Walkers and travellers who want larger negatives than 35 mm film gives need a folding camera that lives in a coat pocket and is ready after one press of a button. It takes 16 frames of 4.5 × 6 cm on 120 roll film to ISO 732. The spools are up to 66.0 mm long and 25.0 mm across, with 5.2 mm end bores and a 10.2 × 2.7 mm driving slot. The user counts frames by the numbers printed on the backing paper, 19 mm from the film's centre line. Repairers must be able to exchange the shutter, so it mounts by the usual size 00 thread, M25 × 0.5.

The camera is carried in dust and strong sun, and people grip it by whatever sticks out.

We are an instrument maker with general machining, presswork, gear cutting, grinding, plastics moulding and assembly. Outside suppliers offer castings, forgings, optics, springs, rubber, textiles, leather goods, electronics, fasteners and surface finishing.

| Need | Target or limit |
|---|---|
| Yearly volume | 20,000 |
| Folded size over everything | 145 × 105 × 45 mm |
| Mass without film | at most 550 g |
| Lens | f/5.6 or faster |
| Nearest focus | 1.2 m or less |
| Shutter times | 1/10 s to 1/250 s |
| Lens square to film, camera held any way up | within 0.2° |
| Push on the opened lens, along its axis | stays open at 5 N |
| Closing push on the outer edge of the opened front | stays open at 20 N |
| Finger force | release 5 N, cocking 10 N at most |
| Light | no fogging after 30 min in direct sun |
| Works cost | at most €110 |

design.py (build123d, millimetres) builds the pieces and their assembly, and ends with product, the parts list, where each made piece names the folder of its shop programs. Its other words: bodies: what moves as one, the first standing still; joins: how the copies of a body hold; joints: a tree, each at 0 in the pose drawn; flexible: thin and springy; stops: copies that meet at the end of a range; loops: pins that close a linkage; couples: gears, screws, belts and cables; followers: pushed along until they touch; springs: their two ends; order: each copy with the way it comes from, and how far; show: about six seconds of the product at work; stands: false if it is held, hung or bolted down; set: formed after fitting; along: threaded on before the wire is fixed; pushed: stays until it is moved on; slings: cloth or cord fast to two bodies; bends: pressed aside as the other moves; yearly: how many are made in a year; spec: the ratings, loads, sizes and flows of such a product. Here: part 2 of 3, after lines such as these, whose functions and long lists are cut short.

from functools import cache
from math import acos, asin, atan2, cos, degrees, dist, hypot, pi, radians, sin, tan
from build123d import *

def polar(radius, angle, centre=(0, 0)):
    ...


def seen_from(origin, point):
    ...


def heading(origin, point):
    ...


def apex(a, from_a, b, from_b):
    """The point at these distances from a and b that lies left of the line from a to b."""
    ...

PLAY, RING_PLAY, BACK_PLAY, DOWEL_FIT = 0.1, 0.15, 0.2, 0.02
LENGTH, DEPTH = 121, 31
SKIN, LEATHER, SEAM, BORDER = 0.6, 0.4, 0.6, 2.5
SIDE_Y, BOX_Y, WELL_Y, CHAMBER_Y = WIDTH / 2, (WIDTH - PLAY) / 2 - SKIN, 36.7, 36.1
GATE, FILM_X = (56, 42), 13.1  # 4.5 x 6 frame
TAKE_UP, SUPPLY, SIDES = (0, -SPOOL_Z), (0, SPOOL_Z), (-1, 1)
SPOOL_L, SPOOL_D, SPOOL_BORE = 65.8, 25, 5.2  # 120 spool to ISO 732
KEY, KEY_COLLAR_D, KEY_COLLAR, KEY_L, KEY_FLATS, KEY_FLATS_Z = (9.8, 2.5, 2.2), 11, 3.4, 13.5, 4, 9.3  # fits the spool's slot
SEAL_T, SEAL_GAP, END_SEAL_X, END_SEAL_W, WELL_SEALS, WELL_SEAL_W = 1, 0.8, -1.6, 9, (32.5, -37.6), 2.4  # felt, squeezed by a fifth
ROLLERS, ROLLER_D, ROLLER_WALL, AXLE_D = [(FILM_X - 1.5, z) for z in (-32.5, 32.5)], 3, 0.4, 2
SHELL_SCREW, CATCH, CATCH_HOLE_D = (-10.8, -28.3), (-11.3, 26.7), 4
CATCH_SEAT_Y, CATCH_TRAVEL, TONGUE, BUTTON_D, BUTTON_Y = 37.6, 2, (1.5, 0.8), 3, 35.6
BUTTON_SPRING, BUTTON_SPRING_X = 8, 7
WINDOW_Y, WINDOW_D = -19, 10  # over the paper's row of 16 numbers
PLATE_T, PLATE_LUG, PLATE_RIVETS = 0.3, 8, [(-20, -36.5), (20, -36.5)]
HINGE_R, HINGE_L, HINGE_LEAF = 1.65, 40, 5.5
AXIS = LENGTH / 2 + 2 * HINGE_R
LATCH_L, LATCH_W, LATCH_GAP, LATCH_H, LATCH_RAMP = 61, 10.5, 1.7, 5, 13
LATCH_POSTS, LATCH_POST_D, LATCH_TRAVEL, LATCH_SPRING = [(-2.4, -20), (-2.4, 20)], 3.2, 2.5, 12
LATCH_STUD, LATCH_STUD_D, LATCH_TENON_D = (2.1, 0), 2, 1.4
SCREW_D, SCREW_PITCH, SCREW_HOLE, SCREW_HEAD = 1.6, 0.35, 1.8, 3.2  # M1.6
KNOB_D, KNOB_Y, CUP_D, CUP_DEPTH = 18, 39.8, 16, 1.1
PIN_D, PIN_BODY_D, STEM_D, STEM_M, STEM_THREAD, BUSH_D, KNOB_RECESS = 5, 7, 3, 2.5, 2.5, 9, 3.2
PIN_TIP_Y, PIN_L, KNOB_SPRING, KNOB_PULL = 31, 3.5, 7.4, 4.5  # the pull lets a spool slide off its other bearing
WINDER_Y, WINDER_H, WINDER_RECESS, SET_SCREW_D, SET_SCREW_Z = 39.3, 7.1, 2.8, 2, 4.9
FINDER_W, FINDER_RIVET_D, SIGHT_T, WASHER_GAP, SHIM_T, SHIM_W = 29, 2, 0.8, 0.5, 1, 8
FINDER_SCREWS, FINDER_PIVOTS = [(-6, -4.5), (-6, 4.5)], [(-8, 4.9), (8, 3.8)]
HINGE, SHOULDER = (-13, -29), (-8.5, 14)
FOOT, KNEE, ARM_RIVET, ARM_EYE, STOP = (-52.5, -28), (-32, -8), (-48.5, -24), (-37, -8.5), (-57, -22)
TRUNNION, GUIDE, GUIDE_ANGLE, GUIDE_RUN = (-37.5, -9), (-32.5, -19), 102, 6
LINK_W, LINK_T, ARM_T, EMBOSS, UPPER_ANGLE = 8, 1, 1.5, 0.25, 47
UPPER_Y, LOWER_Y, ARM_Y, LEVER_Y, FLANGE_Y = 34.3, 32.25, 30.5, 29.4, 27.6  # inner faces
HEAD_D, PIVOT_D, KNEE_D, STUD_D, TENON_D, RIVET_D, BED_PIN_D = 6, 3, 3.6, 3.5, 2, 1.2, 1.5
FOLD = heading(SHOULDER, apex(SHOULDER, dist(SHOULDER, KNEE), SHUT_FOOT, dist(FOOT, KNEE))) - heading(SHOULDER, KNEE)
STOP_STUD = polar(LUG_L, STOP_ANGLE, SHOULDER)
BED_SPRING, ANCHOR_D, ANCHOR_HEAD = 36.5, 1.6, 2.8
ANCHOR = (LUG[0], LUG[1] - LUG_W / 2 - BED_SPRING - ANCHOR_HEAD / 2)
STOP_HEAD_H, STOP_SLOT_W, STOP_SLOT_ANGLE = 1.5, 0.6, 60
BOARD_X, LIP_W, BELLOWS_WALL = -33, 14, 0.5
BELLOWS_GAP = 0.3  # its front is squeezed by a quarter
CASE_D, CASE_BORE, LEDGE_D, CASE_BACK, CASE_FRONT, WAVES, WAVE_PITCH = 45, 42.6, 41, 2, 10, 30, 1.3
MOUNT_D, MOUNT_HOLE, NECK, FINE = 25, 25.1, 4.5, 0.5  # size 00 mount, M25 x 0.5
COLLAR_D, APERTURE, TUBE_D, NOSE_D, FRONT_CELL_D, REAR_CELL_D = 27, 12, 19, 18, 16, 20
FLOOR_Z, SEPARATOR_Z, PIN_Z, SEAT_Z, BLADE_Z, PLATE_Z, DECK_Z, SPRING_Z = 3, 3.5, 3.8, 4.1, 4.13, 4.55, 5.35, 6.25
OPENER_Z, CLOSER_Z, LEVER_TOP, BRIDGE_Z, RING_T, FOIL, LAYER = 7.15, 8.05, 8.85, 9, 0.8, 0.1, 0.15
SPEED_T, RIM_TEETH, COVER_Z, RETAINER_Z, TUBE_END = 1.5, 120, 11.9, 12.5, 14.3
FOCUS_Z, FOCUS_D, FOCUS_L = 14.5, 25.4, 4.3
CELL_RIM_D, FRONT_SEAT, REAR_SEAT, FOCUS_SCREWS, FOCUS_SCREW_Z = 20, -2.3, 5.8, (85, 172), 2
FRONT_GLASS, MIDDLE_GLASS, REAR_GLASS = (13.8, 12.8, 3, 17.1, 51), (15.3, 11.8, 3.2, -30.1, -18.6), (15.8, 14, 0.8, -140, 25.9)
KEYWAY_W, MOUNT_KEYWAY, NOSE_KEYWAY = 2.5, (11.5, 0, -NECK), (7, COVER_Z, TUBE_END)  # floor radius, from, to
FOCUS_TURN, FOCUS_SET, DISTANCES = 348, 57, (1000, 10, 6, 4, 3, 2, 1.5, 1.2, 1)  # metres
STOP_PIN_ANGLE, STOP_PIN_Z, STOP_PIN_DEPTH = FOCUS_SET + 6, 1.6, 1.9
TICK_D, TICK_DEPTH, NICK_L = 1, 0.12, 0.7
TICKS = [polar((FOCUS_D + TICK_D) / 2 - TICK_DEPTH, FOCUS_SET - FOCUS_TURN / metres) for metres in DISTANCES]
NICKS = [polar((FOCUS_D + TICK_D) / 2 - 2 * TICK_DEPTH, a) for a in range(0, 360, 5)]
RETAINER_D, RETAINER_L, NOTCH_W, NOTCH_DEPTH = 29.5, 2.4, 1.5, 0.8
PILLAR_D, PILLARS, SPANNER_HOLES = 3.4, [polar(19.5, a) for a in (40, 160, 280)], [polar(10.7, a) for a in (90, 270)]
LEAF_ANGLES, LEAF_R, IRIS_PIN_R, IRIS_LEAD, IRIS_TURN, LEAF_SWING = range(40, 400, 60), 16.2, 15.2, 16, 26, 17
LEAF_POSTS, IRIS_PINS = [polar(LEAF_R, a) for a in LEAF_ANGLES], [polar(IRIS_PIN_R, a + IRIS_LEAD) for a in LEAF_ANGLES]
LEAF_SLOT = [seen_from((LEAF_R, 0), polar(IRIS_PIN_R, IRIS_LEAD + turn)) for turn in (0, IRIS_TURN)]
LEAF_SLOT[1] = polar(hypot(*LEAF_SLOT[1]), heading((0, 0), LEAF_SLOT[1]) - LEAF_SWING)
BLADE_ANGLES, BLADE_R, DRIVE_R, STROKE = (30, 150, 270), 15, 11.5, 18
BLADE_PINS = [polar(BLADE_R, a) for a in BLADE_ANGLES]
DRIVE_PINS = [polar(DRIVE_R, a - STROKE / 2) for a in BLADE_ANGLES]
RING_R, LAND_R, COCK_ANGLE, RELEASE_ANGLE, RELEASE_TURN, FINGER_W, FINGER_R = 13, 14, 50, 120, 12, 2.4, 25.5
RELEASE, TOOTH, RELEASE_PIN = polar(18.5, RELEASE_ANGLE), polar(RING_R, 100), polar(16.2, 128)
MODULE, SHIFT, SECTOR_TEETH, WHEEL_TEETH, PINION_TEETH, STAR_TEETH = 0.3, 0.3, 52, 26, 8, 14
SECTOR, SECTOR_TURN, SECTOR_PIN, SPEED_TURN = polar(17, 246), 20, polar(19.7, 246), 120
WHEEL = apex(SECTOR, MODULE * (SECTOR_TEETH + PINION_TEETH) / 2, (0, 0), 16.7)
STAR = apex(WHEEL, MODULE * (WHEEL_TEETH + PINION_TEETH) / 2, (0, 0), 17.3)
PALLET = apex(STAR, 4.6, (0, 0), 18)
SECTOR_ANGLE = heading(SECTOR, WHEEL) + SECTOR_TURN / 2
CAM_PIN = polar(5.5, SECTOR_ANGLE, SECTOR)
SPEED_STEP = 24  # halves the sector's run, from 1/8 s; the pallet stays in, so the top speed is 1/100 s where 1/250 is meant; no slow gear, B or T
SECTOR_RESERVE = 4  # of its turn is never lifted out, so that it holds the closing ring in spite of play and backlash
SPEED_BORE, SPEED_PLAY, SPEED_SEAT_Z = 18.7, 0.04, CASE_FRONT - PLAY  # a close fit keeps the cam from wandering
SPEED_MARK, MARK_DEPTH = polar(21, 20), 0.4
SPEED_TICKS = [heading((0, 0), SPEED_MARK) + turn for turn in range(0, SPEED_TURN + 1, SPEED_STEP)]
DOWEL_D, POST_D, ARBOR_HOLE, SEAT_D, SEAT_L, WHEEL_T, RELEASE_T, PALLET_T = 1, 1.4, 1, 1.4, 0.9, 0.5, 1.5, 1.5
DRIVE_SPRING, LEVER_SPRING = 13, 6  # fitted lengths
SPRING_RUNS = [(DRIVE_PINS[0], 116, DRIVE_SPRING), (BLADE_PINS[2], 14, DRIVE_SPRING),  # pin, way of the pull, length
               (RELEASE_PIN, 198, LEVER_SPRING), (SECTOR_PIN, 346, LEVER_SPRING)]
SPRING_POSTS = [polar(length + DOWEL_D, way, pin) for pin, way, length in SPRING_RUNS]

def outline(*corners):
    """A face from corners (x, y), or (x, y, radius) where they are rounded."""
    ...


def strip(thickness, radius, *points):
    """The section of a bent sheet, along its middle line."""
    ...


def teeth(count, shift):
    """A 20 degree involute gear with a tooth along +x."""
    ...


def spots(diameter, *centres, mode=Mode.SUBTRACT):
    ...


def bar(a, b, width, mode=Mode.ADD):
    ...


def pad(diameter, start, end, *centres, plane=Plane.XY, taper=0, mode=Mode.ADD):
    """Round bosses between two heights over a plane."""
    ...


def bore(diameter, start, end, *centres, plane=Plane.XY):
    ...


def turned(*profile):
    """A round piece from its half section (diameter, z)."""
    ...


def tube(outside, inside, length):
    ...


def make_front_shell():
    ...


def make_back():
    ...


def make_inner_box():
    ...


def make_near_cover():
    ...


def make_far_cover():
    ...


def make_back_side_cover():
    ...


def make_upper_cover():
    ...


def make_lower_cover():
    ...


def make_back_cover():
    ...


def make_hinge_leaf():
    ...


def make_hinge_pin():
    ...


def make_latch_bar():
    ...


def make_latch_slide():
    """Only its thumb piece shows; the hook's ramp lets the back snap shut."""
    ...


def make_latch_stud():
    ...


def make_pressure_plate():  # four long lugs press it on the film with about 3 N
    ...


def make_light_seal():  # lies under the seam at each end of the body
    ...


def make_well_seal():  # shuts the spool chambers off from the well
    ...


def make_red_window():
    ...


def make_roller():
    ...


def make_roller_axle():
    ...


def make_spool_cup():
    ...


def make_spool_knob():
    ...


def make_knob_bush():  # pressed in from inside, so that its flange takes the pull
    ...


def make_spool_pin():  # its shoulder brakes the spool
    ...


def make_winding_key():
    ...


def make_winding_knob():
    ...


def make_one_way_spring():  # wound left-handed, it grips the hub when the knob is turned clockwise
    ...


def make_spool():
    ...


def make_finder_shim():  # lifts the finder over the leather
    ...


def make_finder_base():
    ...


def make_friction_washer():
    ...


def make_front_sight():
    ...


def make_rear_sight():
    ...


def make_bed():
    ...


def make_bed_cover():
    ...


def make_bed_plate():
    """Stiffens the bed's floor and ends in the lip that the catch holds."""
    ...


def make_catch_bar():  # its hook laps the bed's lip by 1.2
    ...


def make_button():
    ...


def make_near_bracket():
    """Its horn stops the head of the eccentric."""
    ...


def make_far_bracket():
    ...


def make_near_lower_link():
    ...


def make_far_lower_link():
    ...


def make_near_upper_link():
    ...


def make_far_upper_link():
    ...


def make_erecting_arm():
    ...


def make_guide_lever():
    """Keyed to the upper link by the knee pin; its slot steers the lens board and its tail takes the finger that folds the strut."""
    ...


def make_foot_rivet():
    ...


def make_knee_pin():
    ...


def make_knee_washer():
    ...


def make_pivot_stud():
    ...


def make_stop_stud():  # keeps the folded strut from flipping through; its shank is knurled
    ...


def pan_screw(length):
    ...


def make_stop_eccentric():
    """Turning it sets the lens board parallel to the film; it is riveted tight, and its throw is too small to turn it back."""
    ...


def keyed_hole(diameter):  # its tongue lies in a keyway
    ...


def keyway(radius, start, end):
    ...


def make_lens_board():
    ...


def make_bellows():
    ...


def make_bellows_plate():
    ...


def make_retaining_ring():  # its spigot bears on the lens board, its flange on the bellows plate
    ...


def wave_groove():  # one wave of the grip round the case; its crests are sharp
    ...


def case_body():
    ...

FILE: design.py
def lever_notches():  # their sides stop the two levers
    with BuildPart() as notches:
        with BuildSketch(Plane.XY.offset(OPENER_Z - PLAY)):
            for pivot, start, turn in (((0, 0), COCK_ANGLE - 1, STROKE + 1), (RELEASE, RELEASE_ANGLE - 2, RELEASE_TURN + 2)):
                first, last = polar(FINGER_W / 2, start - 90, pivot), polar(FINGER_W / 2, start + turn + 90, pivot)
                Polygon(first, polar(30, start, first), polar(30, start + turn, last), last, align=None)
            Circle(CASE_D / 2 + PLAY, mode=Mode.INTERSECT)
        extrude(amount=5)
    return notches.part

def make_shutter_case():
    with BuildPart() as case:
        add(case_body())
        with Locations(*[(0, 0, CASE_BACK + 0.65 + n * WAVE_PITCH) for n in range(5)]), PolarLocations(0, WAVES):
            add(wave_groove(), mode=Mode.SUBTRACT)
        pad(PILLAR_D, FLOOR_Z, SEPARATOR_Z, *PILLARS)
        pad(1.2, FLOOR_Z, SEPARATOR_Z, *LEAF_POSTS)
        with BuildSketch(Plane.XY.offset(CASE_BACK)):
            for a in LEAF_ANGLES:
                SlotArc(Edge.make_circle(IRIS_PIN_R, start_angle=a + IRIS_LEAD + 0.5, end_angle=a + IRIS_LEAD + IRIS_TURN - 0.5), DOWEL_D + 0.3)
        extrude(amount=FLOOR_Z - CASE_BACK, mode=Mode.SUBTRACT)
        add([lever_notches(), keyway(*MOUNT_KEYWAY)], mode=Mode.SUBTRACT)
        with Locations(*[Location((*at, CASE_BACK), (180, 0, 0)) for at in PILLARS]):
            CounterSinkHole(SCREW_HOLE / 2, 1.75, depth=2, counter_sink_angle=90)
    return case.part


def make_case_screw():
    with BuildPart() as screw:
        add(turned((0, 0), (3, 0), (3, 0.25), (SCREW_D, 0.95), (SCREW_D, 5), (0, 5)))
        Box(3, 0.4, 0.8, mode=Mode.SUBTRACT)
    return screw.part


def make_aperture_ring():
    with BuildPart() as ring:
        extrude(Plane.XZ * strip(RING_T, RING_T, (-22, RING_T / 2), (21, RING_T / 2), (24.3, -0.6)), 22, both=True)
        with BuildSketch():
            Circle(21.7)
            add(outline((19, -7), (24.6, -3.5, 2), (24.6, 3.5, 2), (19, 7)))
            spots(COLLAR_D + RING_PLAY)
            spots(DOWEL_D - DOWEL_FIT, *IRIS_PINS)
            spots(TICK_D, (24.5, 0))  # index
        extrude(amount=3, both=True, mode=Mode.INTERSECT)
    return ring.part


def make_aperture_felt():
    return tube(39, 33, 1.5)


def make_iris_leaf():  # it laps its two neighbours and stops short of the next
    touch = polar(APERTURE / 2, degrees(acos(APERTURE / 2 / LEAF_R)), (-LEAF_R, 0))
    way = heading((0, 0), touch)
    with BuildPart() as leaf:
        with BuildSketch():
            add(outline((0, 0), (1.3, 0), (-0.7, 12.5, 1), (-17.5, 12.5, 2), (*polar(3, way, touch), 0.5)))
            spots(2.8, mode=Mode.ADD)
            spots(1.3)
            bar(*LEAF_SLOT, DOWEL_D + PLAY, Mode.SUBTRACT)
        extrude(amount=FOIL)
    return leaf.part


def make_separator():  # the pins end in its slots, so that no blade or leaf can slip past their tips
    runs = [(IRIS_PIN_R, a + IRIS_LEAD + 0.5, IRIS_TURN - 1) for a in LEAF_ANGLES]
    runs += [(radius, a - lag - 0.5, STROKE + 1) for a in BLADE_ANGLES for radius, lag in ((BLADE_R, 0), (DRIVE_R, STROKE / 2))]
    with BuildPart() as disc:
        add(tube(CASE_BORE - 0.2, APERTURE, SEAT_Z - SEPARATOR_Z))
        bore(SCREW_HOLE, 0, 1, *PILLARS)
        with BuildSketch():
            for radius, start, turn in runs:
                SlotArc(Edge.make_circle(radius, start_angle=start, end_angle=start + turn), DOWEL_D + 0.4)
        extrude(amount=1, mode=Mode.SUBTRACT)
    return disc.part


def make_shutter_blade():  # its tail stays lapped with the next blade's heel, so that their edges never meet
    drive = seen_from((BLADE_R, 0), polar(DRIVE_R, -STROKE / 2))
    way = heading((0, 0), drive)
    with BuildPart() as blade:
        with BuildSketch():
            add(outline((1.8, -3.5, 2), (1.8, 1.7, 1.5), (-11, 7, 6), (-17, 6.5, 6), (-21.8, 2.8, 3), (-21.1, -6, 0.6), (-18.7, -6, 0.6), (-18.5, -2.5, 3),
                        (-BLADE_R, -1.1, 1), (-8, -2.2, 2), (1, -7.8, 2), (4, -6.5, 1), (3, -4.5, 1)))
            spots(DOWEL_D + PLAY)
            bar(polar(BLADE_R - DRIVE_R - PLAY, way), polar(PLAY, way, drive), DOWEL_D + PLAY, Mode.SUBTRACT)
        extrude(amount=FOIL)
    return blade.part


def plate_body():
    rim, seat = CASE_BORE - 0.2, SPEED_BORE - SPEED_PLAY
    return turned((APERTURE, PLATE_Z), (LEDGE_D, PLATE_Z), (LEDGE_D, SEAT_Z), (rim, SEAT_Z), (rim, DECK_Z), (20.6, DECK_Z), (20.4, OPENER_Z - 0.05), (TUBE_D, OPENER_Z - 0.05),
                  (TUBE_D - 0.1, SPEED_SEAT_Z), (seat, SPEED_SEAT_Z), (seat, COVER_Z),
                  (NOSE_D, COVER_Z), (NOSE_D, TUBE_END), (FRONT_CELL_D, TUBE_END), (FRONT_CELL_D, 8), (FRONT_CELL_D - FINE, 8), (FRONT_CELL_D - FINE, DECK_Z), (APERTURE + 0.4, DECK_Z))


def mechanism_plate_casting():
    with BuildPart() as plate:
        add(plate_body())
        add(keyway(*NOSE_KEYWAY), mode=Mode.SUBTRACT)
        pad(PILLAR_D, SEAT_Z, DECK_Z, *PILLARS)
        pad(PILLAR_D - PLAY, DECK_Z, BRIDGE_Z, *PILLARS, taper=1)
        for pivot, thickness in ((RELEASE, RELEASE_T), (SECTOR, RING_T), (PALLET, PALLET_T)):
            pad(2.4, DECK_Z, LEVER_TOP - thickness, pivot)
            pad(POST_D, DECK_Z, CASE_FRONT - 2 * PLAY, pivot)
        pad(DOWEL_D + 0.04, DECK_Z, BRIDGE_Z, *SPRING_POSTS, taper=1)
        for a in BLADE_ANGLES:
            extrude(outline(*[(*polar(r, a + turn), 0.4) for r, turn in ((10.7, -16), (15.9, -4), (16, 9), (15.9, 22), (10.7, 15))]), BRIDGE_Z, mode=Mode.SUBTRACT)
    return plate.part


def make_mechanism_plate():
    with BuildPart() as plate:
        add(mechanism_plate_casting())
        bore(SCREW_D, 0, BRIDGE_Z, *PILLARS)
        bore(ARBOR_HOLE, 0, DECK_Z, WHEEL, STAR)
    return plate.part


def land(start, end):
    """A raised arc on a drive ring."""
    with BuildSketch() as face:
        with BuildLine():
            arc = CenterArc((0, 0), LAND_R, start, end - start)
            Polyline(arc @ 1, (0, 0), arc @ 0)
        make_face()
    return face.sketch


def make_opening_ring():
    crest = apex((0, 0), LAND_R, RELEASE, dist(RELEASE, TOOTH))
    crest = polar(LAND_R, 2 * RELEASE_ANGLE - heading((0, 0), crest))
    butt = polar(DOWEL_D / 2 + 1, BLADE_ANGLES[0] + 90, BLADE_PINS[0])
    with BuildPart() as ring:
        with BuildSketch():
            Circle(RING_R)
            add(land(COCK_ANGLE, heading((0, 0), crest)))
            Polygon((0, 0), crest, TOOTH, align=None)
            bar((0, 0), polar(FINGER_R, COCK_ANGLE), FINGER_W)
            bar(polar(-5, BLADE_ANGLES[0], butt), polar(0.4, BLADE_ANGLES[0], butt), 2)  # takes the closing ring along when cocking
            spots(TUBE_D + RING_PLAY)
            spots(DOWEL_D - DOWEL_FIT, *DRIVE_PINS)
        extrude(amount=RING_T)
    return ring.part


def sector_nose():
    """The tip of the sector's nose, and the corner of the closing ring's land that leans on its flank."""
    way = heading(SECTOR, apex((0, 0), LAND_R, SECTOR, 4.6)) + SECTOR_TURN
    slant = radians(way - heading(SECTOR, (0, 0)))
    reach = hypot(*SECTOR) * cos(slant) - (LAND_R**2 - (hypot(*SECTOR) * sin(slant))**2)**0.5
    return polar(4.6, way, SECTOR), polar(reach, way, SECTOR)


def make_closing_ring():
    corner = heading((0, 0), sector_nose()[1])
    with BuildPart() as ring:
        with BuildSketch():
            Circle(12)
            add(land(corner - 14, corner))
            for pin in BLADE_PINS:
                bar((0, 0), pin, 2.8)
            spots(TUBE_D + RING_PLAY)
            spots(DOWEL_D - DOWEL_FIT, *BLADE_PINS)
        extrude(amount=RING_T)
    return ring.part


def make_release_lever():
    tooth, pin = seen_from(RELEASE, TOOTH), seen_from(RELEASE, RELEASE_PIN)
    lift = heading(RELEASE, TOOTH) + 90
    with BuildPart() as lever:
        with BuildSketch():
            Polygon(tooth, polar(2.2, lift + 6, tooth), polar(2, lift), polar(-1.5, lift), align=None)
            bar((0, 0), polar(FINGER_R - hypot(*RELEASE), RELEASE_ANGLE), FINGER_W)
            bar((0, 0), pin, 3)
            spots(4.6, mode=Mode.ADD)
            spots(POST_D + PLAY)
            spots(DOWEL_D - DOWEL_FIT, pin)
        extrude(amount=RELEASE_T)
    return lever.part


def make_sector():
    nose = seen_from(SECTOR, sector_nose()[0])
    with BuildPart() as sector:
        with BuildSketch():
            add(teeth(SECTOR_TEETH, -SHIFT), rotation=heading(SECTOR, WHEEL))
            Polygon((0, 0), *[polar(10, heading(SECTOR, WHEEL) + n * 360 / SECTOR_TEETH) for n in (-1.5, 4.5)], align=None, mode=Mode.INTERSECT)
            Polygon((0, 0), nose, polar(1, heading(nose, (0, 0)) + 35, nose), polar(1.7, heading((0, 0), nose) - 90), align=None)
            bar((0, 0), polar(4.5, SECTOR_ANGLE), 3)
            bar((0, 0), seen_from(SECTOR, SECTOR_PIN), 2.8)
            spots(3.6, mode=Mode.ADD)
            spots(POST_D + PLAY)
        extrude(amount=RING_T)
        pad(DOWEL_D, DECK_Z + PLAY - CLOSER_Z, 0, seen_from(SECTOR, SECTOR_PIN))
        pad(DOWEL_D, RING_T, 3, seen_from(SECTOR, CAM_PIN))
    return sector.part


def make_pinion():
    half = (BRIDGE_Z - DECK_Z - PLAY) / 2
    with BuildPart() as pinion:
        extrude(Pos(Z=SEAT_L - half) * teeth(PINION_TEETH, SHIFT), 2 * half - SEAT_L)
        pad(SEAT_D + 0.05, -half, 0)
        pad(ARBOR_HOLE - 0.05, -half - 0.7, half + 0.7)
    return pinion.part


def make_retard_wheel():
    with BuildPart() as wheel:
        extrude(teeth(WHEEL_TEETH, -SHIFT), WHEEL_T)
        Hole(SEAT_D / 2)
    return wheel.part


def make_star_wheel():
    with BuildPart() as star:
        with BuildSketch():
            Polygon(*[polar(2 if n % 2 else 2.9, n * 180 / STAR_TEETH) for n in range(2 * STAR_TEETH)], align=None)
            spots(SEAT_D)
        extrude(amount=WHEEL_T)
    return star.part


def make_pallet():  # its tips span three and a half teeth
    star, span = (dist(PALLET, STAR), 0), 180 - 3.5 * 180 / STAR_TEETH
    jaw = [polar(r, span + turn, star) for r, turn in ((3.4, 8), (2.7, 0), (3.8, -9))]
    with BuildPart() as pallet:
        with BuildSketch():
            add(outline((1.4, 0), *jaw, (0, 2.8, 1), (-2, 1.5, 1), (-5.5, 2.5, 0.8), (-5.6, -0.3, 0.8), (0, -2.8, 1), *[(x, -y) for x, y in jaw[::-1]]))
            spots(POST_D + PLAY)
        extrude(amount=PALLET_T)
    return pallet.part


def make_bridge():  # sits on the three pillars, under the speed ring
    with BuildPart() as bridge:
        with BuildSketch():
            Circle(CASE_BORE / 2)
            spots(TUBE_D)
            spots(POST_D + PLAY, RELEASE, SECTOR, PALLET)
            spots(ARBOR_HOLE, WHEEL, STAR)
            bar(CAM_PIN, polar(dist(SECTOR, CAM_PIN), SECTOR_ANGLE - SECTOR_TURN, SECTOR), 1.6, Mode.SUBTRACT)
        extrude(amount=CASE_FRONT - BRIDGE_Z)
    return bridge.part

def cam_point(turn):  # each cam is filed to time on a tester
    """The speed cam's edge, which lifts the sector out of the closing ring's way."""
    lift = (SECTOR_TURN - SECTOR_RESERVE) * (1 - 0.5**(turn / SPEED_STEP))
    pin = polar(dist(SECTOR, CAM_PIN), SECTOR_ANGLE - lift, SECTOR)
    return polar(hypot(*pin) + DOWEL_D / 2 + 0.01, heading((0, 0), CAM_PIN) - turn)

def make_speed_ring():
    edge = [cam_point(turn) for turn in (-1.8, *range(5, SPEED_TURN, 10), SPEED_TURN + 2.2)]
    with BuildPart() as ring:
        with BuildSketch():
            Polygon(*[polar(CASE_D / 2 + up, (n + part) * 360 / RIM_TEETH) for n in range(RIM_TEETH) for up, part in ((0.2, 0), (0.2, 0.45), (-0.2, 0.72))], align=None)
            spots(SPEED_BORE)
            with BuildLine():  # speed cam
                cam = Spline(*edge)
                free = ThreePointArc(*[polar(hypot(*edge[-1]) - 1.9, heading((0, 0), edge[n])) for n in (0, 6, -1)])
                Line(cam @ 0, free @ 0)
                Line(cam @ 1, free @ 1)
            make_face(mode=Mode.SUBTRACT)
        extrude(amount=SPEED_T)
        bore(TICK_D, SPEED_T - MARK_DEPTH, SPEED_T, SPEED_MARK)
    return ring.part


def make_speed_felt():
    return tube(27, TUBE_D, 0.6)


def make_cover_plate():
    rim, pointer = 19.7, FOCUS_D / 2 + 0.7
    half = [(2, 0), (2, 1.6), (0.8, 3.4), (0.8, 6)]
    with BuildPart() as cover:
        extrude(Plane.XZ * strip(SKIN, 0.5, (pointer + 2, SKIN / 2), (pointer, SKIN / 2), (pointer, 6)), 2, both=True)
        extrude(Plane.YZ * outline(*half, *[(-y, z) for y, z in half[::-1]]), rim, mode=Mode.INTERSECT)
        with BuildSketch():
            Circle(rim)
            add(keyed_hole(NOSE_D + PLAY), mode=Mode.SUBTRACT)
            Rectangle(pointer + 1.4, 5.6, align=(Align.MIN, Align.CENTER), mode=Mode.SUBTRACT)
            spots(TICK_D, *[polar(rim, a) for a in SPEED_TICKS])
        extrude(amount=SKIN)
    return cover.part


def make_front_retainer():
    with BuildPart() as ring:
        add(tube(24.6, NOSE_D, TUBE_END - RETAINER_Z))
        bore(NOSE_D + 0.4, 0, 0.3)
        bore(DOWEL_D, 0, 2, *SPANNER_HOLES)
    return ring.part


def make_front_cell():  # turned to infinity on a collimator before the focus ring is clamped to it
    return turned((14, -5.5), (FRONT_CELL_D - 0.6, -5.5), (FRONT_CELL_D, -5.2), (FRONT_CELL_D, -2), (15.2, -2), (15.2, 0.1), (CELL_RIM_D - 0.05, 0.1), (CELL_RIM_D - 0.05, 3.6),
                  (19.2, 3.6), (14.2, 0.1), (FRONT_GLASS[1], FRONT_SEAT + 0.4), (FRONT_GLASS[1], FRONT_SEAT), (14, FRONT_SEAT))


def focus_ring_body():
    return turned((CELL_RIM_D, 0), (FOCUS_D, 0), (FOCUS_D, FOCUS_L - 0.4), (FOCUS_D - 0.8, FOCUS_L), (22, FOCUS_L), (CELL_RIM_D, FOCUS_L - 0.6))


def make_focus_ring():
    with BuildPart() as ring:
        add(focus_ring_body())
        bore(TICK_D, 0, FOCUS_L, *TICKS)  # as wide as the smallest cutter leaves them
        bore(TICK_D, FOCUS_L - NICK_L, FOCUS_L, *NICKS)
        for diameter, angle, z in ((DOWEL_D - DOWEL_FIT, STOP_PIN_ANGLE, STOP_PIN_Z), *[(SCREW_D, a, FOCUS_SCREW_Z) for a in FOCUS_SCREWS]):
            bore(diameter, 0, FOCUS_D, (0, z), plane=Plane.YZ.rotated((0, 0, angle)))
    return ring.part


def make_rear_cell():  # it flares toward the film to light the corners of the frame
    return turned((19.6, -1.2), (23, -1.2), (23, 0), (19.3, 0), (19.3, 1), (REAR_CELL_D, 1), (REAR_CELL_D, 3.8), (19.2, 4.2), (19.2, REAR_SEAT + 0.5),
                  (REAR_GLASS[1], REAR_SEAT + 0.5), (REAR_GLASS[1], REAR_SEAT), (16, REAR_SEAT), (16, 1.6))


def glass(diameter, clear, edge, *radii):
    """A lens with a flat rim round each face."""
    r, rim = clear / 2, diameter / 2
    front, rear = (radius * (1 - cos(asin(r / radius))) for radius in radii)
    with BuildPart() as lens:
        with BuildSketch(Plane.XZ):
            with BuildLine():
                Polyline((r, 0), (rim, 0), (rim, edge), (r, edge))
                TangentArc((0, -rear), (r, 0), tangent=(1, 0))
                TangentArc((0, edge + front), (r, edge), tangent=(1, 0))
                Line((0, -rear), (0, edge + front))
            make_face()
        revolve(axis=Axis.Z)
    return lens.part


def rivet(diameter, grip):
    with BuildPart() as piece:
        with BuildSketch(Plane.XZ):
            with BuildLine():
                head = TangentArc((0, 0.6 * diameter), (0.875 * diameter, 0), tangent=(1, 0))
                Polyline(head @ 1, (diameter / 2, 0), (diameter / 2, -grip / 2), (0, -grip / 2), head @ 0)
            make_face()
        revolve(axis=Axis.Z)
        mirror(about=Plane.XY.offset(-grip / 2))
    return piece.part


def make_spring_anchor():
    return turned((0, 0), (ANCHOR_D, 0), (ANCHOR_D, 4), (ANCHOR_HEAD, 4), (ANCHOR_HEAD, 5.1, 1), (0, 5.1))


def set_screw(diameter, length):
    return turned((0, -length), (0.75 * diameter, -length), (diameter, 0.12 * diameter - length), (diameter, 0), (0, 0))


def dowel(diameter, length):
    return turned((0, 0), (0.8 * diameter, 0), (diameter, diameter / 10), (diameter, length - diameter / 10), (0.8 * diameter, length), (0, length))


# Coil springs: outside diameter, wire, active coils, free length, fitted length
# Those that pull end beside the pin or eye that they are hooked on
COILS = {"bed": (2.6, 0.5, 55, 31.3, BED_SPRING), "knob": (4.6, 0.35, 4, 10, KNOB_SPRING), "latch": (1.4, 0.25, 30, 14, LATCH_SPRING), "button": (2.1, 0.3, 14, 10, BUTTON_SPRING),
         "drive": (1.5, 0.2, 26, 7.6, DRIVE_SPRING), "release": (1.5, 0.25, 10, 5, LEVER_SPRING), "sector": (1.5, 0.15, 14, 4.7, LEVER_SPRING)}


def coil(name):
    outside, wire, _, _, fitted = COILS[name]
    return tube(outside, outside - 2 * wire, fitted)


def make_bed_spring():
    return coil("bed")


def make_knob_spring():
    return coil("knob")


def make_latch_spring():
    return coil("latch")


def make_button_spring():
    return coil("button")


def make_drive_spring():
    return coil("drive")


def make_release_spring():
    return coil("release")


def make_sector_spring():
    return coil("sector")


def spot(place, y=0):
    return [place[0], y, AXIS + place[1]]


def flat(place, y):
    """Lays a piece that is drawn in side view at y."""
    return Location(spot(place, y), (90, 0, 0))


def outward(place, side, y, turn=0):
    """Points a piece's z away from the middle, on the near (-1) or far (1) side."""
    return Location(spot(place, side * y), (-90 * side, 0, turn))


def inward(place, side, y, turn=0):
    return Location(spot(place, side * y), (90 * side, 0, turn))


def ahead(z, place=(0, 0), turn=0):
    """A place in the shutter."""
    return Location(spot((BOARD_X, 0)), (0, -90, 0)) * Location((*place, z), (0, 0, turn))


def in_shutter(z, place=(0, 0)):
    return list(ahead(z, place).position)


BACK_HINGE = (0, -LENGTH / 2 - HINGE_R)
KNOBS = [(TAKE_UP, -1), (SUPPLY, 1)]
CENTRE, TOP, FINDER = Pos(0, 0, AXIS), Pos(0, 0, AXIS + LENGTH / 2), outward((0, 0), 1, SIDE_Y + SHIM_T)
ARBOR_Z = (DECK_Z + BRIDGE_Z) / 2
SPRING_PLACES = [ahead(SPRING_Z, polar(DOWEL_D / 2, way, pin), way) * Rot(0, 90, 0) for pin, way, _ in SPRING_RUNS]
BED_SPRING_PLACES = [Pos(spot((ANCHOR[0], ANCHOR[1] + ANCHOR_HEAD / 2), s * (UPPER_Y + LINK_T / 2))) for s in SIDES]
LATCH_SPRING_PLACE = TOP * Pos(*LATCH_POSTS[1]) * Location((0, -LATCH_POST_D / 2, LATCH_GAP / 2), (90, 0, 0))
BUTTON_SPRING_PLACE = inward((CATCH[0] + BUTTON_SPRING_X, CATCH[1]), -1, WELL_Y - 0.28)
FOCUS_STOP = ahead(FOCUS_Z + STOP_PIN_Z, polar(FOCUS_D / 2 - STOP_PIN_DEPTH, STOP_PIN_ANGLE), STOP_PIN_ANGLE) * Rot(0, 90, 0)
FOCUS_SCREW_PLACES = [ahead(FOCUS_Z + FOCUS_SCREW_Z, polar((CELL_RIM_D - 0.05) / 2 + 2.5, a), a) * Rot(0, 90, 0) for a in FOCUS_SCREWS]

if __name__ == "__main__":
    stud, arm, lever, knee_pin, foot_rivet, pinion = make_pivot_stud(), make_erecting_arm(), make_guide_lever(), make_knee_pin(), make_foot_rivet(), make_pinion()
    screw, short_pin, leaf, blade = pan_screw(2.5), dowel(DOWEL_D, 3), make_iris_leaf(), make_shutter_blade()
    assembly = Compound(children=[
        CENTRE * make_inner_box(),  # Inner box-1
        CENTRE * make_front_shell(),  # Front shell-1
        *[outward(SHELL_SCREW, s, SIDE_Y, 30) * screw for s in SIDES],  # Screw
        CENTRE * make_back(),  # Back-1
        *[Location(spot(BACK_HINGE), (0, 0, turn)) * make_hinge_leaf() for turn in (0, 180)],  # Hinge leaf
        outward(BACK_HINGE, 1, HINGE_L / 2 + PLAY) * make_hinge_pin(),  # Hinge pin-1
        flat((0, 0), -SIDE_Y - LEATHER / 2) * make_near_cover(),  # Near cover-1
        flat((0, 0), SIDE_Y + LEATHER / 2) * make_far_cover(),  # Far cover-1
        *[flat((0, 0), s * (SIDE_Y + LEATHER / 2)) * Rot(0, 0, 180) * make_back_side_cover() for s in SIDES],  # Back side cover
        CENTRE * Rot(0, 0, 180) * make_upper_cover(),  # Upper cover-1
        CENTRE * Rot(0, 180, 0) * make_lower_cover(),  # Lower cover-1
        CENTRE * make_back_cover(),  # Back cover-1
        TOP * make_latch_bar(),  # Latch bar-1
        TOP * Pos(Z=PLAY) * make_latch_slide(),  # Latch slide-1
        LATCH_SPRING_PLACE * make_latch_spring(),  # Latch spring-1
        *[TOP * Location((*at, -SKIN), (180, 0, 0)) * screw for at in LATCH_POSTS],  # Screw
        *[CENTRE * Rot(turn, 0, 0) * Pos(Z=SKIN - LENGTH / 2) * make_light_seal() for turn in (0, 180)],  # Light seal
        *[Location(spot((SKIN + (SEAL_T - DEPTH) / 2, z)), (0, 90, 0)) * make_well_seal() for z in WELL_SEALS],  # Well seal
        TOP * Pos(*LATCH_STUD) * make_latch_stud(),  # Latch stud-1
        Pos(spot((FILM_X, 0))) * make_pressure_plate(),  # Pressure plate-1
        *[Location(spot((DEPTH / 2, z), y), (0, 90, 0)) * rivet(RIVET_D, SKIN + PLATE_T) for y, z in PLATE_RIVETS],  # Plate rivet
        Location(spot((DEPTH / 2 - SKIN, 0), WINDOW_Y), (0, -90, 0)) * make_red_window(),  # Red window-1
        *[inward(at, -1, CHAMBER_Y + 0.3) * make_roller() for at in ROLLERS],  # Roller
        *[inward(at, -1, BOX_Y - BACK_PLAY) * make_roller_axle() for at in ROLLERS],  # Roller axle
        outward(SUPPLY, -1, BOX_Y) * make_spool_cup(),  # Spool cup-1
        *[outward(*at, SIDE_Y) * make_knob_bush() for at in KNOBS],  # Knob bush
        *[outward(*at, KNOB_Y) * make_spool_knob() for at in KNOBS],  # Spool knob
        *[outward(*at, PIN_TIP_Y) * make_spool_pin() for at in KNOBS],  # Spool pin
        *[outward(*at, PIN_TIP_Y + PIN_L) * make_knob_spring() for at in KNOBS],  # Knob spring
        outward(TAKE_UP, 1, SPOOL_L / 2) * make_winding_key(),  # Winding key-1
        outward(TAKE_UP, 1, WINDER_Y + PLAY) * make_one_way_spring(),  # One-way spring-1
        outward(TAKE_UP, 1, WINDER_Y) * make_winding_knob(),  # Winding knob-1
        outward(TAKE_UP, 1, WINDER_Y) * Location((KEY_FLATS / 2 + 6, 0, SET_SCREW_Z), (0, 90, 0)) * set_screw(SET_SCREW_D, 6),  # Set screw-1
        *[flat(at, 0) * make_spool() for at in (TAKE_UP, SUPPLY)],  # Spool
        FINDER * Pos(Z=-SHIM_T) * make_finder_shim(),  # Finder shim-1
        FINDER * make_finder_base(),  # Finder base-1
        *[FINDER * Pos(*at, SKIN) * pan_screw(4) for at in FINDER_SCREWS],  # Finder screw
        FINDER * Pos(FINDER_PIVOTS[0][0], 0) * make_front_sight(),  # Front sight-1
        FINDER * Location((FINDER_PIVOTS[1][0], 0), 180) * make_rear_sight(),  # Rear sight-1
        *[FINDER * Location((x, s * (FINDER_W / 2 + SKIN), z), (-90 * s, 0, 0)) * rivet(FINDER_RIVET_D, SKIN + WASHER_GAP + SIGHT_T) for x, z in FINDER_PIVOTS for s in SIDES],  # Finder rivet
        *[FINDER * Location((x, s * (FINDER_W + PLAY) / 2, z), (90 * s, 0, 0)) * make_friction_washer() for x, z in FINDER_PIVOTS for s in SIDES],  # Friction washer
        Pos(spot(CATCH)) * make_catch_bar(),  # Catch bar-1
        BUTTON_SPRING_PLACE * make_button_spring(),  # Button spring-1
        outward(CATCH, 1, BUTTON_Y) * make_button(),  # Button-1
        Pos(spot(HINGE)) * make_bed(),  # Bed-1
        Pos(spot(HINGE)) * make_bed_cover(),  # Bed cover-1
        Pos(spot(HINGE)) * make_bed_plate(),  # Bed plate-1
        *[inward(HINGE, s, BOX_Y) * dowel(BED_PIN_D, 4) for s in SIDES],  # Bed pin
        flat(FOOT, -LEVER_Y) * make_near_bracket(),  # Near bracket-1
        flat(FOOT, LEVER_Y) * make_far_bracket(),  # Far bracket-1
        flat(FOOT, -LOWER_Y) * make_near_lower_link(),  # Near lower link-1
        flat(FOOT, LOWER_Y) * make_far_lower_link(),  # Far lower link-1
        flat(KNEE, -UPPER_Y) * make_near_upper_link(),  # Near upper link-1
        flat(KNEE, UPPER_Y) * make_far_upper_link(),  # Far upper link-1
        *[flat(FOOT, s * (ARM_Y + ARM_T / 2)) * arm for s in SIDES],  # Erecting arm
        *[flat(KNEE, s * (LEVER_Y + LINK_T / 2)) * lever for s in SIDES],  # Guide lever
        *[outward(FOOT, s, LEVER_Y + LINK_T) * foot_rivet for s in SIDES],  # Foot rivet
        *[outward(KNEE, s, LEVER_Y + LINK_T) * knee_pin for s in SIDES],  # Knee pin
        *[inward(KNEE, s, UPPER_Y) * make_knee_washer() for s in SIDES],  # Knee washer
        *[inward(ARM_RIVET, s, ARM_Y) * rivet(RIVET_D, ARM_T + LINK_T) for s in SIDES],  # Arm rivet
        *[inward(STOP, s, ARM_Y, s * (STOP_SLOT_ANGLE + 90) - 90) * make_stop_eccentric() for s in SIDES],  # Stop eccentric
        *[outward(at, s, y + LINK_T) * stud for at, y in ((SHOULDER, UPPER_Y), (TRUNNION, FLANGE_Y), (GUIDE, FLANGE_Y)) for s in SIDES],  # Pivot stud
        *[outward(STOP_STUD, s, WELL_Y - 0.3) * make_stop_stud() for s in SIDES],  # Stop stud
        *[inward(ANCHOR, s, BOX_Y - BACK_PLAY) * make_spring_anchor() for s in SIDES],  # Spring anchor
        *[place * make_bed_spring() for place in BED_SPRING_PLACES],  # Bed spring
        Pos(spot((BOARD_X, 0))) * make_lens_board(),  # Lens board-1
        CENTRE * make_bellows(),  # Bellows-1
        ahead(-LINK_T - BELLOWS_GAP - SKIN) * make_bellows_plate(),  # Bellows plate-1
        ahead(-LINK_T - BELLOWS_GAP - SKIN - RETAINER_L) * make_retaining_ring(),  # Retaining ring-1
        ahead(0) * make_shutter_case(),  # Shutter case-1
        ahead(CASE_BACK - RING_T) * make_aperture_ring(),  # Aperture ring-1
        ahead(0) * make_aperture_felt(),  # Aperture felt-1

        *[ahead(SEAT_Z - 3.2, at) * short_pin for at in IRIS_PINS],  # Short pin
        *[ahead(FLOOR_Z + 0.03 + n % 3 * LAYER, LEAF_POSTS[n], a) * leaf for n, a in enumerate(LEAF_ANGLES)],  # Iris leaf
        ahead(SEPARATOR_Z) * make_separator(),  # Separator-1

        *[ahead(BLADE_Z + n * LAYER, BLADE_PINS[n], a) * blade for n, a in enumerate(BLADE_ANGLES)],  # Shutter blade
        ahead(0) * make_mechanism_plate(),  # Mechanism plate-1
        ahead(OPENER_Z) * make_opening_ring(),  # Opening ring-1
        *[ahead(PIN_Z, at) * dowel(DOWEL_D, 4) for at in DRIVE_PINS],  # Drive pin
        ahead(CLOSER_Z) * make_closing_ring(),  # Closing ring-1
        *[ahead(PIN_Z, at) * dowel(DOWEL_D, 5) for at in BLADE_PINS],  # Blade pin
        ahead(LEVER_TOP - RELEASE_T, RELEASE) * make_release_lever(),  # Release lever-1
        ahead(CLOSER_Z, SECTOR) * make_sector(),  # Sector-1
        ahead(DECK_Z + PLAY, RELEASE_PIN) * short_pin,  # Short pin-7
        *[place * make_drive_spring() for place in SPRING_PLACES[:2]],  # Drive spring
        SPRING_PLACES[2] * make_release_spring(),  # Release spring-1
        SPRING_PLACES[3] * make_sector_spring(),  # Sector spring-1
        ahead(ARBOR_Z, WHEEL, heading(WHEEL, SECTOR) + 180 / PINION_TEETH) * pinion,  # Pinion-1
        ahead(ARBOR_Z, STAR, heading(STAR, WHEEL) + 180 / PINION_TEETH) * Rot(180, 0, 0) * pinion,  # Pinion-2
        ahead(DECK_Z + PLAY / 2 + SEAT_L - WHEEL_T, WHEEL, heading(WHEEL, STAR)) * make_retard_wheel(),  # Retard wheel-1
        ahead(BRIDGE_Z - PLAY / 2 - SEAT_L, STAR, heading(STAR, PALLET)) * make_star_wheel(),  # Star wheel-1
        ahead(LEVER_TOP - PALLET_T, PALLET, heading(PALLET, STAR)) * make_pallet(),  # Pallet-1
        ahead(BRIDGE_Z) * make_bridge(),  # Bridge-1
        *[ahead(CASE_BACK, at) * make_case_screw() for at in PILLARS],  # Case screw
        ahead(CASE_FRONT) * make_speed_ring(),  # Speed ring-1
        ahead(CASE_FRONT + SPEED_T - PLAY) * make_speed_felt(),  # Speed felt-1
        ahead(COVER_Z) * make_cover_plate(),  # Cover plate-1
        ahead(RETAINER_Z) * make_front_retainer(),  # Front retainer-1
        ahead(FOCUS_Z) * make_focus_ring(),  # Focus ring-1
        ahead(FOCUS_Z) * make_front_cell(),  # Front cell-1
        *[place * set_screw(SCREW_D, 2.5) for place in FOCUS_SCREW_PLACES],  # Focus screw
        FOCUS_STOP * short_pin,  # Short pin-8
        ahead(FOCUS_Z + FRONT_SEAT - FRONT_GLASS[2]) * glass(*FRONT_GLASS),  # Front glass-1
        ahead(DECK_Z) * glass(*MIDDLE_GLASS),  # Middle glass-1
        ahead(-NECK) * make_rear_cell(),  # Rear cell-1
        ahead(REAR_SEAT - NECK - REAR_GLASS[2]) * glass(*REAR_GLASS),  # Rear glass-1
    ])

MADE = {
    ("aluminium A380", "black paint"): ["Inner box"],
    ("zinc", "black paint"): ["Shutter case", "Mechanism plate"],
    ("stainless steel 420", "stainless steel"): ["Sector"],
    ("zinc", "chrome"): ["Latch bar", "Latch slide"],
    ("steel DC01", "black paint"): ["Front shell", "Back", "Hinge leaf", "Bed", "Near bracket", "Far bracket", "Lens board"],
    ("steel DC01", "blackened steel"): ["Erecting arm", "Bellows plate", "Separator", "Finder shim"],
    ("structural steel S355", "blackened steel"): ["Cover plate"],
    ("structural steel S355", "chrome"): ["Near lower link", "Far lower link", "Near upper link", "Far upper link", "Guide lever", "Finder base", "Front sight", "Rear sight"],
    ("stainless spring steel 301", "stainless steel"): ["Opening ring", "Closing ring", "Release lever", "Star wheel"],
    ("stainless steel 430", "polished stainless steel"): ["Bed plate"],
    ("spring steel", "blackened steel"): ["Pressure plate", "Catch bar", "Iris leaf", "Shutter blade", "One-way spring", *[f"{name.title()} spring" for name in COILS]],
    ("cold-heading steel C10C", "chrome"): ["Foot rivet", "Knee pin", "Stop eccentric", "Winding key"],
    ("cold-heading steel C10C", "blackened steel"): ["Pivot stud", "Hinge pin", "Stop stud"],
    ("cold-heading steel C10C", "black paint"): ["Latch stud"],
    ("free-cutting steel 11SMnPb30", "blackened steel"): ["Pinion"],
    ("hardened shaft steel", "blackened steel"): ["Roller axle"],
    ("brass C260", "brass"): ["Retard wheel", "Pallet", "Bridge", "Knee washer"],
    ("brass C260", "chrome"): ["Speed ring", "Aperture ring", "Roller"],
    ("brass C360", "chrome"): ["Spool knob", "Spool pin", "Knob bush", "Winding knob", "Button", "Focus ring", "Front retainer"],
    ("brass C360", "black paint"): ["Spool cup", "Front cell", "Rear cell", "Retaining ring"],
    ("leather", "#202022 plastic"): ["Bellows", "Near cover", "Far cover", "Back side cover", "Upper cover", "Lower cover", "Back cover", "Bed cover",
                                     "Friction washer"],  # the leather is dyed black and grained, not coated
    ("felt", "black"): ["Aperture felt", "Speed felt", "Light seal", "Well seal"],
    ("acetate", "red plastic"): ["Red window"]}
BOUGHT = {"Short pin": "ISO2338 1x3", "Drive pin": "ISO2338 1x4", "Blade pin": "ISO2338 1x5", "Bed pin": "ISO2338 1.5x4", "Set screw": "ISO4026 M2x6",
          "Focus screw": "ISO4026 M1.6x2.5", "Plate rivet": "RIVET 1.2x0.9", "Arm rivet": "RIVET 1.2x2.5", "Finder rivet": "RIVET 2x1.9"}
SET, FLEXIBLE = ["Foot rivet", "Knee pin", "Pivot stud", "Stop eccentric", "Hinge pin"], ["One-way spring", "Pressure plate"]
THREADS = {  # male, diameter, pitch, from, to
    "Spool knob": [(True, STEM_M, 0.45, PIN_TIP_Y - KNOB_Y, PIN_TIP_Y - KNOB_Y + STEM_THREAD)], "Spool pin": [(False, STEM_M, 0.45, 0, PIN_L)],
    "Shutter case": [(True, MOUNT_D, FINE, -NECK, -1), (False, REAR_CELL_D, FINE, -NECK, 0.5)],
    "Mechanism plate": [(True, NOSE_D, FINE, TUBE_END, RETAINER_Z + 0.3), (False, FRONT_CELL_D, FINE, TUBE_END, 8)],
    "Retaining ring": [(False, MOUNT_D, FINE, 0, RETAINER_L)], "Front retainer": [(False, NOSE_D, FINE, 0.3, TUBE_END - RETAINER_Z)],
    "Front cell": [(True, FRONT_CELL_D, FINE, -5.5, -2)], "Rear cell": [(True, REAR_CELL_D, FINE, 4.2, 1)]}
SCREWS = {"Screw": ("ISO 1580 slotted pan screw M1.6x2.5", 0, -2.5), "Finder screw": ("ISO 1580 slotted pan screw M1.6x4", 0, -4), "Case screw": ("ISO 2009 slotted countersunk screw M1.6x5", 1, 5)}


def copies(name, *numbers):
    return [f"{name}-{n}" for n in numbers]


def ones(*names):
    return [f"{name}-1" for name in names]


def thread(male, diameter, pitch, start, end, at=(0, 0)):
    return {"male": male, "d": diameter, "pitch": pitch, "from": [*at, start], "to": [*at, end]}


def hinge(name, on, at, axis, **more):
    return {"name": name, "type": "hinge", "on": on, "moves": name, "at": at, "axis": axis, **more}


def slide(name, at, axis, travel):
    return {"name": name, "type": "slide", "on": "frame", "moves": name, "at": at, "axis": axis, "range": [0, travel]}


def put(names, way=None, travel=30, **more):
    return {"put": [names] if isinstance(names, str) else names, **({"from": way, "travel": travel} if way else {}), **more}


def spring(copy, place, name, first, second):
    return {"copy": copy, "from": [first, list(place.position)], "to": [second, list((place * Pos(Z=COILS[name][4])).position)]}


FRONT, REAR, NEAR, FAR, UP, DOWN = [-1, 0, 0], [1, 0, 0], [0, -1, 0], [0, 1, 0], [0, 0, 1], [0, 0, -1]
SHUTTER_SPRINGS = copies("Drive spring", 1, 2) + ones("Release spring", "Sector spring")
STRUTS = [("Near", 1, -1, NEAR, FAR), ("Far", 2, 1, FAR, NEAR)]  # name, copy number, side, way out, way in

product = {
    "name": "Self-erecting folding roll-film camera",
    "yearly": 20000,
    "stands": False,
    "pieces": {
        **{name: {"folder": name.lower().replace(" ", "_").replace("-", "_"), "material": material, "finish": finish, "set": name in SET, "flexible": name in FLEXIBLE,
                  "threads": [thread(*sizes) for sizes in THREADS.get(name, [])]} for (material, finish), names in MADE.items() for name in names},
        **{name: {"bought": size} for name, size in BOUGHT.items()},
        **{name: {"bought": size, "material": "steel", "finish": "chrome", "threads": [thread(True, SCREW_D, SCREW_PITCH, *ends)]} for name, (size, *ends) in SCREWS.items()},
        **{f"{name} glass": {"bought": f"{name.lower()} element of a 56 mm f/4.5 triplet", "material": "glass", "finish": "clear"} for name in ("Front", "Middle", "Rear")},
        "Spring anchor": {"bought": "ISO 8746 grooved pin with round head 1.6x4", "material": "steel", "finish": "blackened steel"},
        "Spool": {"bought": "120 film spool", "material": "PS", "finish": "black plastic", "grams": 8}},
    "bodies": {
        "frame": [],
        "back": ones("Back", "Back cover", "Latch stud", "Pressure plate", "Red window") + ["Hinge leaf-2"] + copies("Back side cover", 1, 2) + copies("Plate rivet", 1, 2),
        "latch": ones("Latch slide"),
        "catch": ones("Catch bar", "Button"),
        "winder": ones("Winding knob", "Winding key", "Set screw", "One-way spring", "Spool"),
        "supply": ["Spool-2"],
        **{f"knob {n}": [f"Spool knob-{n}", f"Spool pin-{n}"] for n in (1, 2)},
        **{f"roller {n}": [f"Roller-{n}"] for n in (1, 2)},
        "front sight": ones("Front sight"),
        "rear sight": ones("Rear sight"),
        "bed": ones("Bed", "Bed cover", "Bed plate", "Near bracket", "Far bracket") + copies("Foot rivet", 1, 2),
        **{f"strut {n}": [f"{name} upper link-1", *[f"{piece}-{n}" for piece in ("Knee pin", "Knee washer", "Guide lever", "Pivot stud")]] for name, n, *_ in STRUTS},
        **{f"knee {n}": [f"{name} lower link-1", *[f"{piece}-{n}" for piece in ("Erecting arm", "Arm rivet", "Stop eccentric")]] for name, n, *_ in STRUTS},
        "standard": ones("Lens board", "Bellows plate", "Retaining ring", "Shutter case", "Aperture felt", "Separator", "Mechanism plate", "Bridge", "Speed felt", "Cover plate",
                         "Front retainer", "Middle glass", "Rear cell", "Rear glass") + copies("Pivot stud", 3, 4, 5, 6) + copies("Case screw", 1, 2, 3)
        + SHUTTER_SPRINGS,
        "aperture": ones("Aperture ring") + copies("Short pin", *range(1, 7)),
        **{f"leaf {n}": [f"Iris leaf-{n}"] for n in range(1, 7)},
        "opener": ones("Opening ring") + copies("Drive pin", 1, 2, 3),
        "closer": ones("Closing ring") + copies("Blade pin", 1, 2, 3),
        **{f"blade {n}": [f"Shutter blade-{n}"] for n in (1, 2, 3)},
        "release": ["Release lever-1", "Short pin-7"],
        "sector": ones("Sector"),
        "wheel": ["Pinion-1", "Retard wheel-1"],
        "star": ["Pinion-2", "Star wheel-1"],
        "pallet": ones("Pallet"),
        "speed": ones("Speed ring"),
        "focus": ones("Focus ring", "Front cell", "Front glass") + copies("Focus screw", 1, 2) + ["Short pin-8"]},
    "joins": [  # the welds are spot welds; screws and threaded rings are also locked with lacquer
        *[[cover, "Front shell-1", "glue"] for cover in ones("Near cover", "Far cover", "Upper cover", "Lower cover") + copies("Light seal", 1, 2)],
        *[[seal, "Inner box-1", "glue"] for seal in copies("Well seal", 1, 2)],
        *[[cover, "Back-1", "glue"] for cover in ones("Back cover", "Red window") + copies("Back side cover", 1, 2)],
        ["Hinge leaf-1", "Front shell-1", "weld"], ["Hinge leaf-2", "Back-1", "weld"], ["Latch stud-1", "Back-1", "weld"], ["Hinge pin-1", "Hinge leaf-1", "stake"],
        *[[copy, "Inner box-1", "press"] for name in ("Roller axle", "Knob bush", "Bed pin", "Stop stud", "Spring anchor") for copy in copies(name, 1, 2)],
        ["Spool cup-1", "Inner box-1", "press"], ["Button-1", "Catch bar-1", "glue"], ["Bellows-1", "Inner box-1", "glue"], ["Bed cover-1", "Bed-1", "glue"],
        *[[copy, "Bed-1", "weld"] for copy in ones("Bed plate", "Near bracket", "Far bracket")],
        *[join for name, n, *_ in STRUTS for join in (
            [f"Foot rivet-{n}", f"{name} bracket-1", "stake"], [f"Knee pin-{n}", f"Guide lever-{n}", "stake"], [f"Knee pin-{n}", f"{name} upper link-1", "press"],
            [f"Pivot stud-{n}", f"{name} upper link-1", "stake"], [f"Stop eccentric-{n}", f"Erecting arm-{n}", "stake"])],
        *[[copy, "Lens board-1", "stake"] for copy in copies("Pivot stud", 3, 4, 5, 6)],
        *[[f"Short pin-{n}", piece, "press"] for n, piece in enumerate(ones(*6 * ["Aperture ring"], "Release lever", "Focus ring"), 1)],
        *[[f"{pin}-{n}", ring, "press"] for pin, ring in (("Drive pin", "Opening ring-1"), ("Blade pin", "Closing ring-1")) for n in (1, 2, 3)],
        ["Aperture felt-1", "Lens board-1", "glue"], ["Retard wheel-1", "Pinion-1", "press"], ["Star wheel-1", "Pinion-2", "press"],
        ["Front glass-1", "Front cell-1", "glue"], ["Middle glass-1", "Mechanism plate-1", "glue"], ["Rear glass-1", "Rear cell-1", "glue"]],
    "joints": [
        slide("catch", spot(CATCH), NEAR, CATCH_TRAVEL),
        # Springs open the bed; the hand shuts it, and its lip pushes the catch aside only in the last degrees
        hinge("strut 1", "frame", spot(SHOULDER, -WELL_Y), NEAR, range=[0, FOLD], after={"catch": CATCH_TRAVEL}),
        hinge("strut 2", "frame", spot(SHOULDER, WELL_Y), NEAR),
        *[hinge(f"knee {n}", f"strut {n}", spot(KNEE, side * LOWER_Y), NEAR) for _, n, side, *_ in STRUTS],
        hinge("bed", "frame", spot(HINGE), FAR),
        hinge("standard", "knee 1", spot(TRUNNION, -ARM_Y), NEAR),
        # Grease in the thread holds the focus, and its pin meets the pointer at both ends of the range
        {"name": "focus", "type": "screw", "on": "standard", "moves": "focus", "at": in_shutter(FOCUS_Z), "axis": FRONT, "pitch": FINE, "range": [-FOCUS_SET, FOCUS_TURN - FOCUS_SET]},
        hinge("aperture", "standard", in_shutter(CASE_BACK), FRONT, range=[0, IRIS_TURN], holds_by=ones("Aperture felt", "Aperture ring")),
        *[hinge(f"leaf {n}", "standard", in_shutter(FLOOR_Z, at), FRONT) for n, at in enumerate(LEAF_POSTS, 1)],
        hinge("speed", "standard", in_shutter(CASE_FRONT), FRONT, range=[0, SPEED_TURN], holds_by=ones("Speed felt", "Speed ring")),
        hinge("release", "standard", in_shutter(CLOSER_Z, RELEASE), FRONT, range=[0, RELEASE_TURN]),
        hinge("opener", "standard", in_shutter(OPENER_Z), FRONT, range=[0, STROKE], after={"release": RELEASE_TURN}, holds_by=ones("Release lever", "Opening ring")),
        # The closing ring starts with the opening ring and lags behind it; cocking takes both back together, blades shut
        hinge("closer", "standard", in_shutter(CLOSER_Z), FRONT, range=[0, STROKE], after={"release": RELEASE_TURN, "opener": STROKE}),
        *[hinge(f"blade {n}", "closer", in_shutter(BLADE_Z, at), FRONT) for n, at in enumerate(BLADE_PINS, 1)],
        *[hinge(name, "standard", in_shutter(CLOSER_Z, at), FRONT) for name, at in (("wheel", WHEEL), ("star", STAR))],
        hinge("sector", "standard", in_shutter(CLOSER_Z, SECTOR), FRONT, range=[-SECTOR_TURN - 1, 0]),
        hinge("pallet", "standard", in_shutter(CLOSER_Z, PALLET), FRONT, range=[-9, 9]),
        # The winder turns one way only; the film, which draws the supply spool and the rollers along, is left out
        hinge("winder", "frame", spot(TAKE_UP, SIDE_Y), FAR, holds_by=ones("One-way spring", "Inner box")),
        hinge("supply", "frame", spot(SUPPLY), FAR, holds_by=["Spool pin-2", "Spool-2"]),
        *[hinge(f"roller {n}", "frame", spot(at), FAR) for n, at in enumerate(ROLLERS, 1)],
        *[slide(f"knob {n}", spot(at, side * SIDE_Y), [0, side, 0], KNOB_PULL) for n, (at, side) in enumerate(KNOBS, 1)],  # they can also turn
        slide("latch", spot((0, LENGTH / 2)), FAR, LATCH_TRAVEL),
        hinge("back", "frame", spot(BACK_HINGE), FAR, range=[0, 200], after={"latch": LATCH_TRAVEL}, holds_by=ones("Latch slide", "Latch stud")),
        *[hinge(name.lower(), "frame", list((FINDER * Pos(x, 0, z)).position), axis, range=[0, 90], holds_by=[f"Friction washer-{n}", f"{name}-1"], after=first)
          for name, n, (x, z), axis, first in (("Rear sight", 3, FINDER_PIVOTS[1], UP, {}), ("Front sight", 1, FINDER_PIVOTS[0], DOWN, {"rear sight": 90}))]],
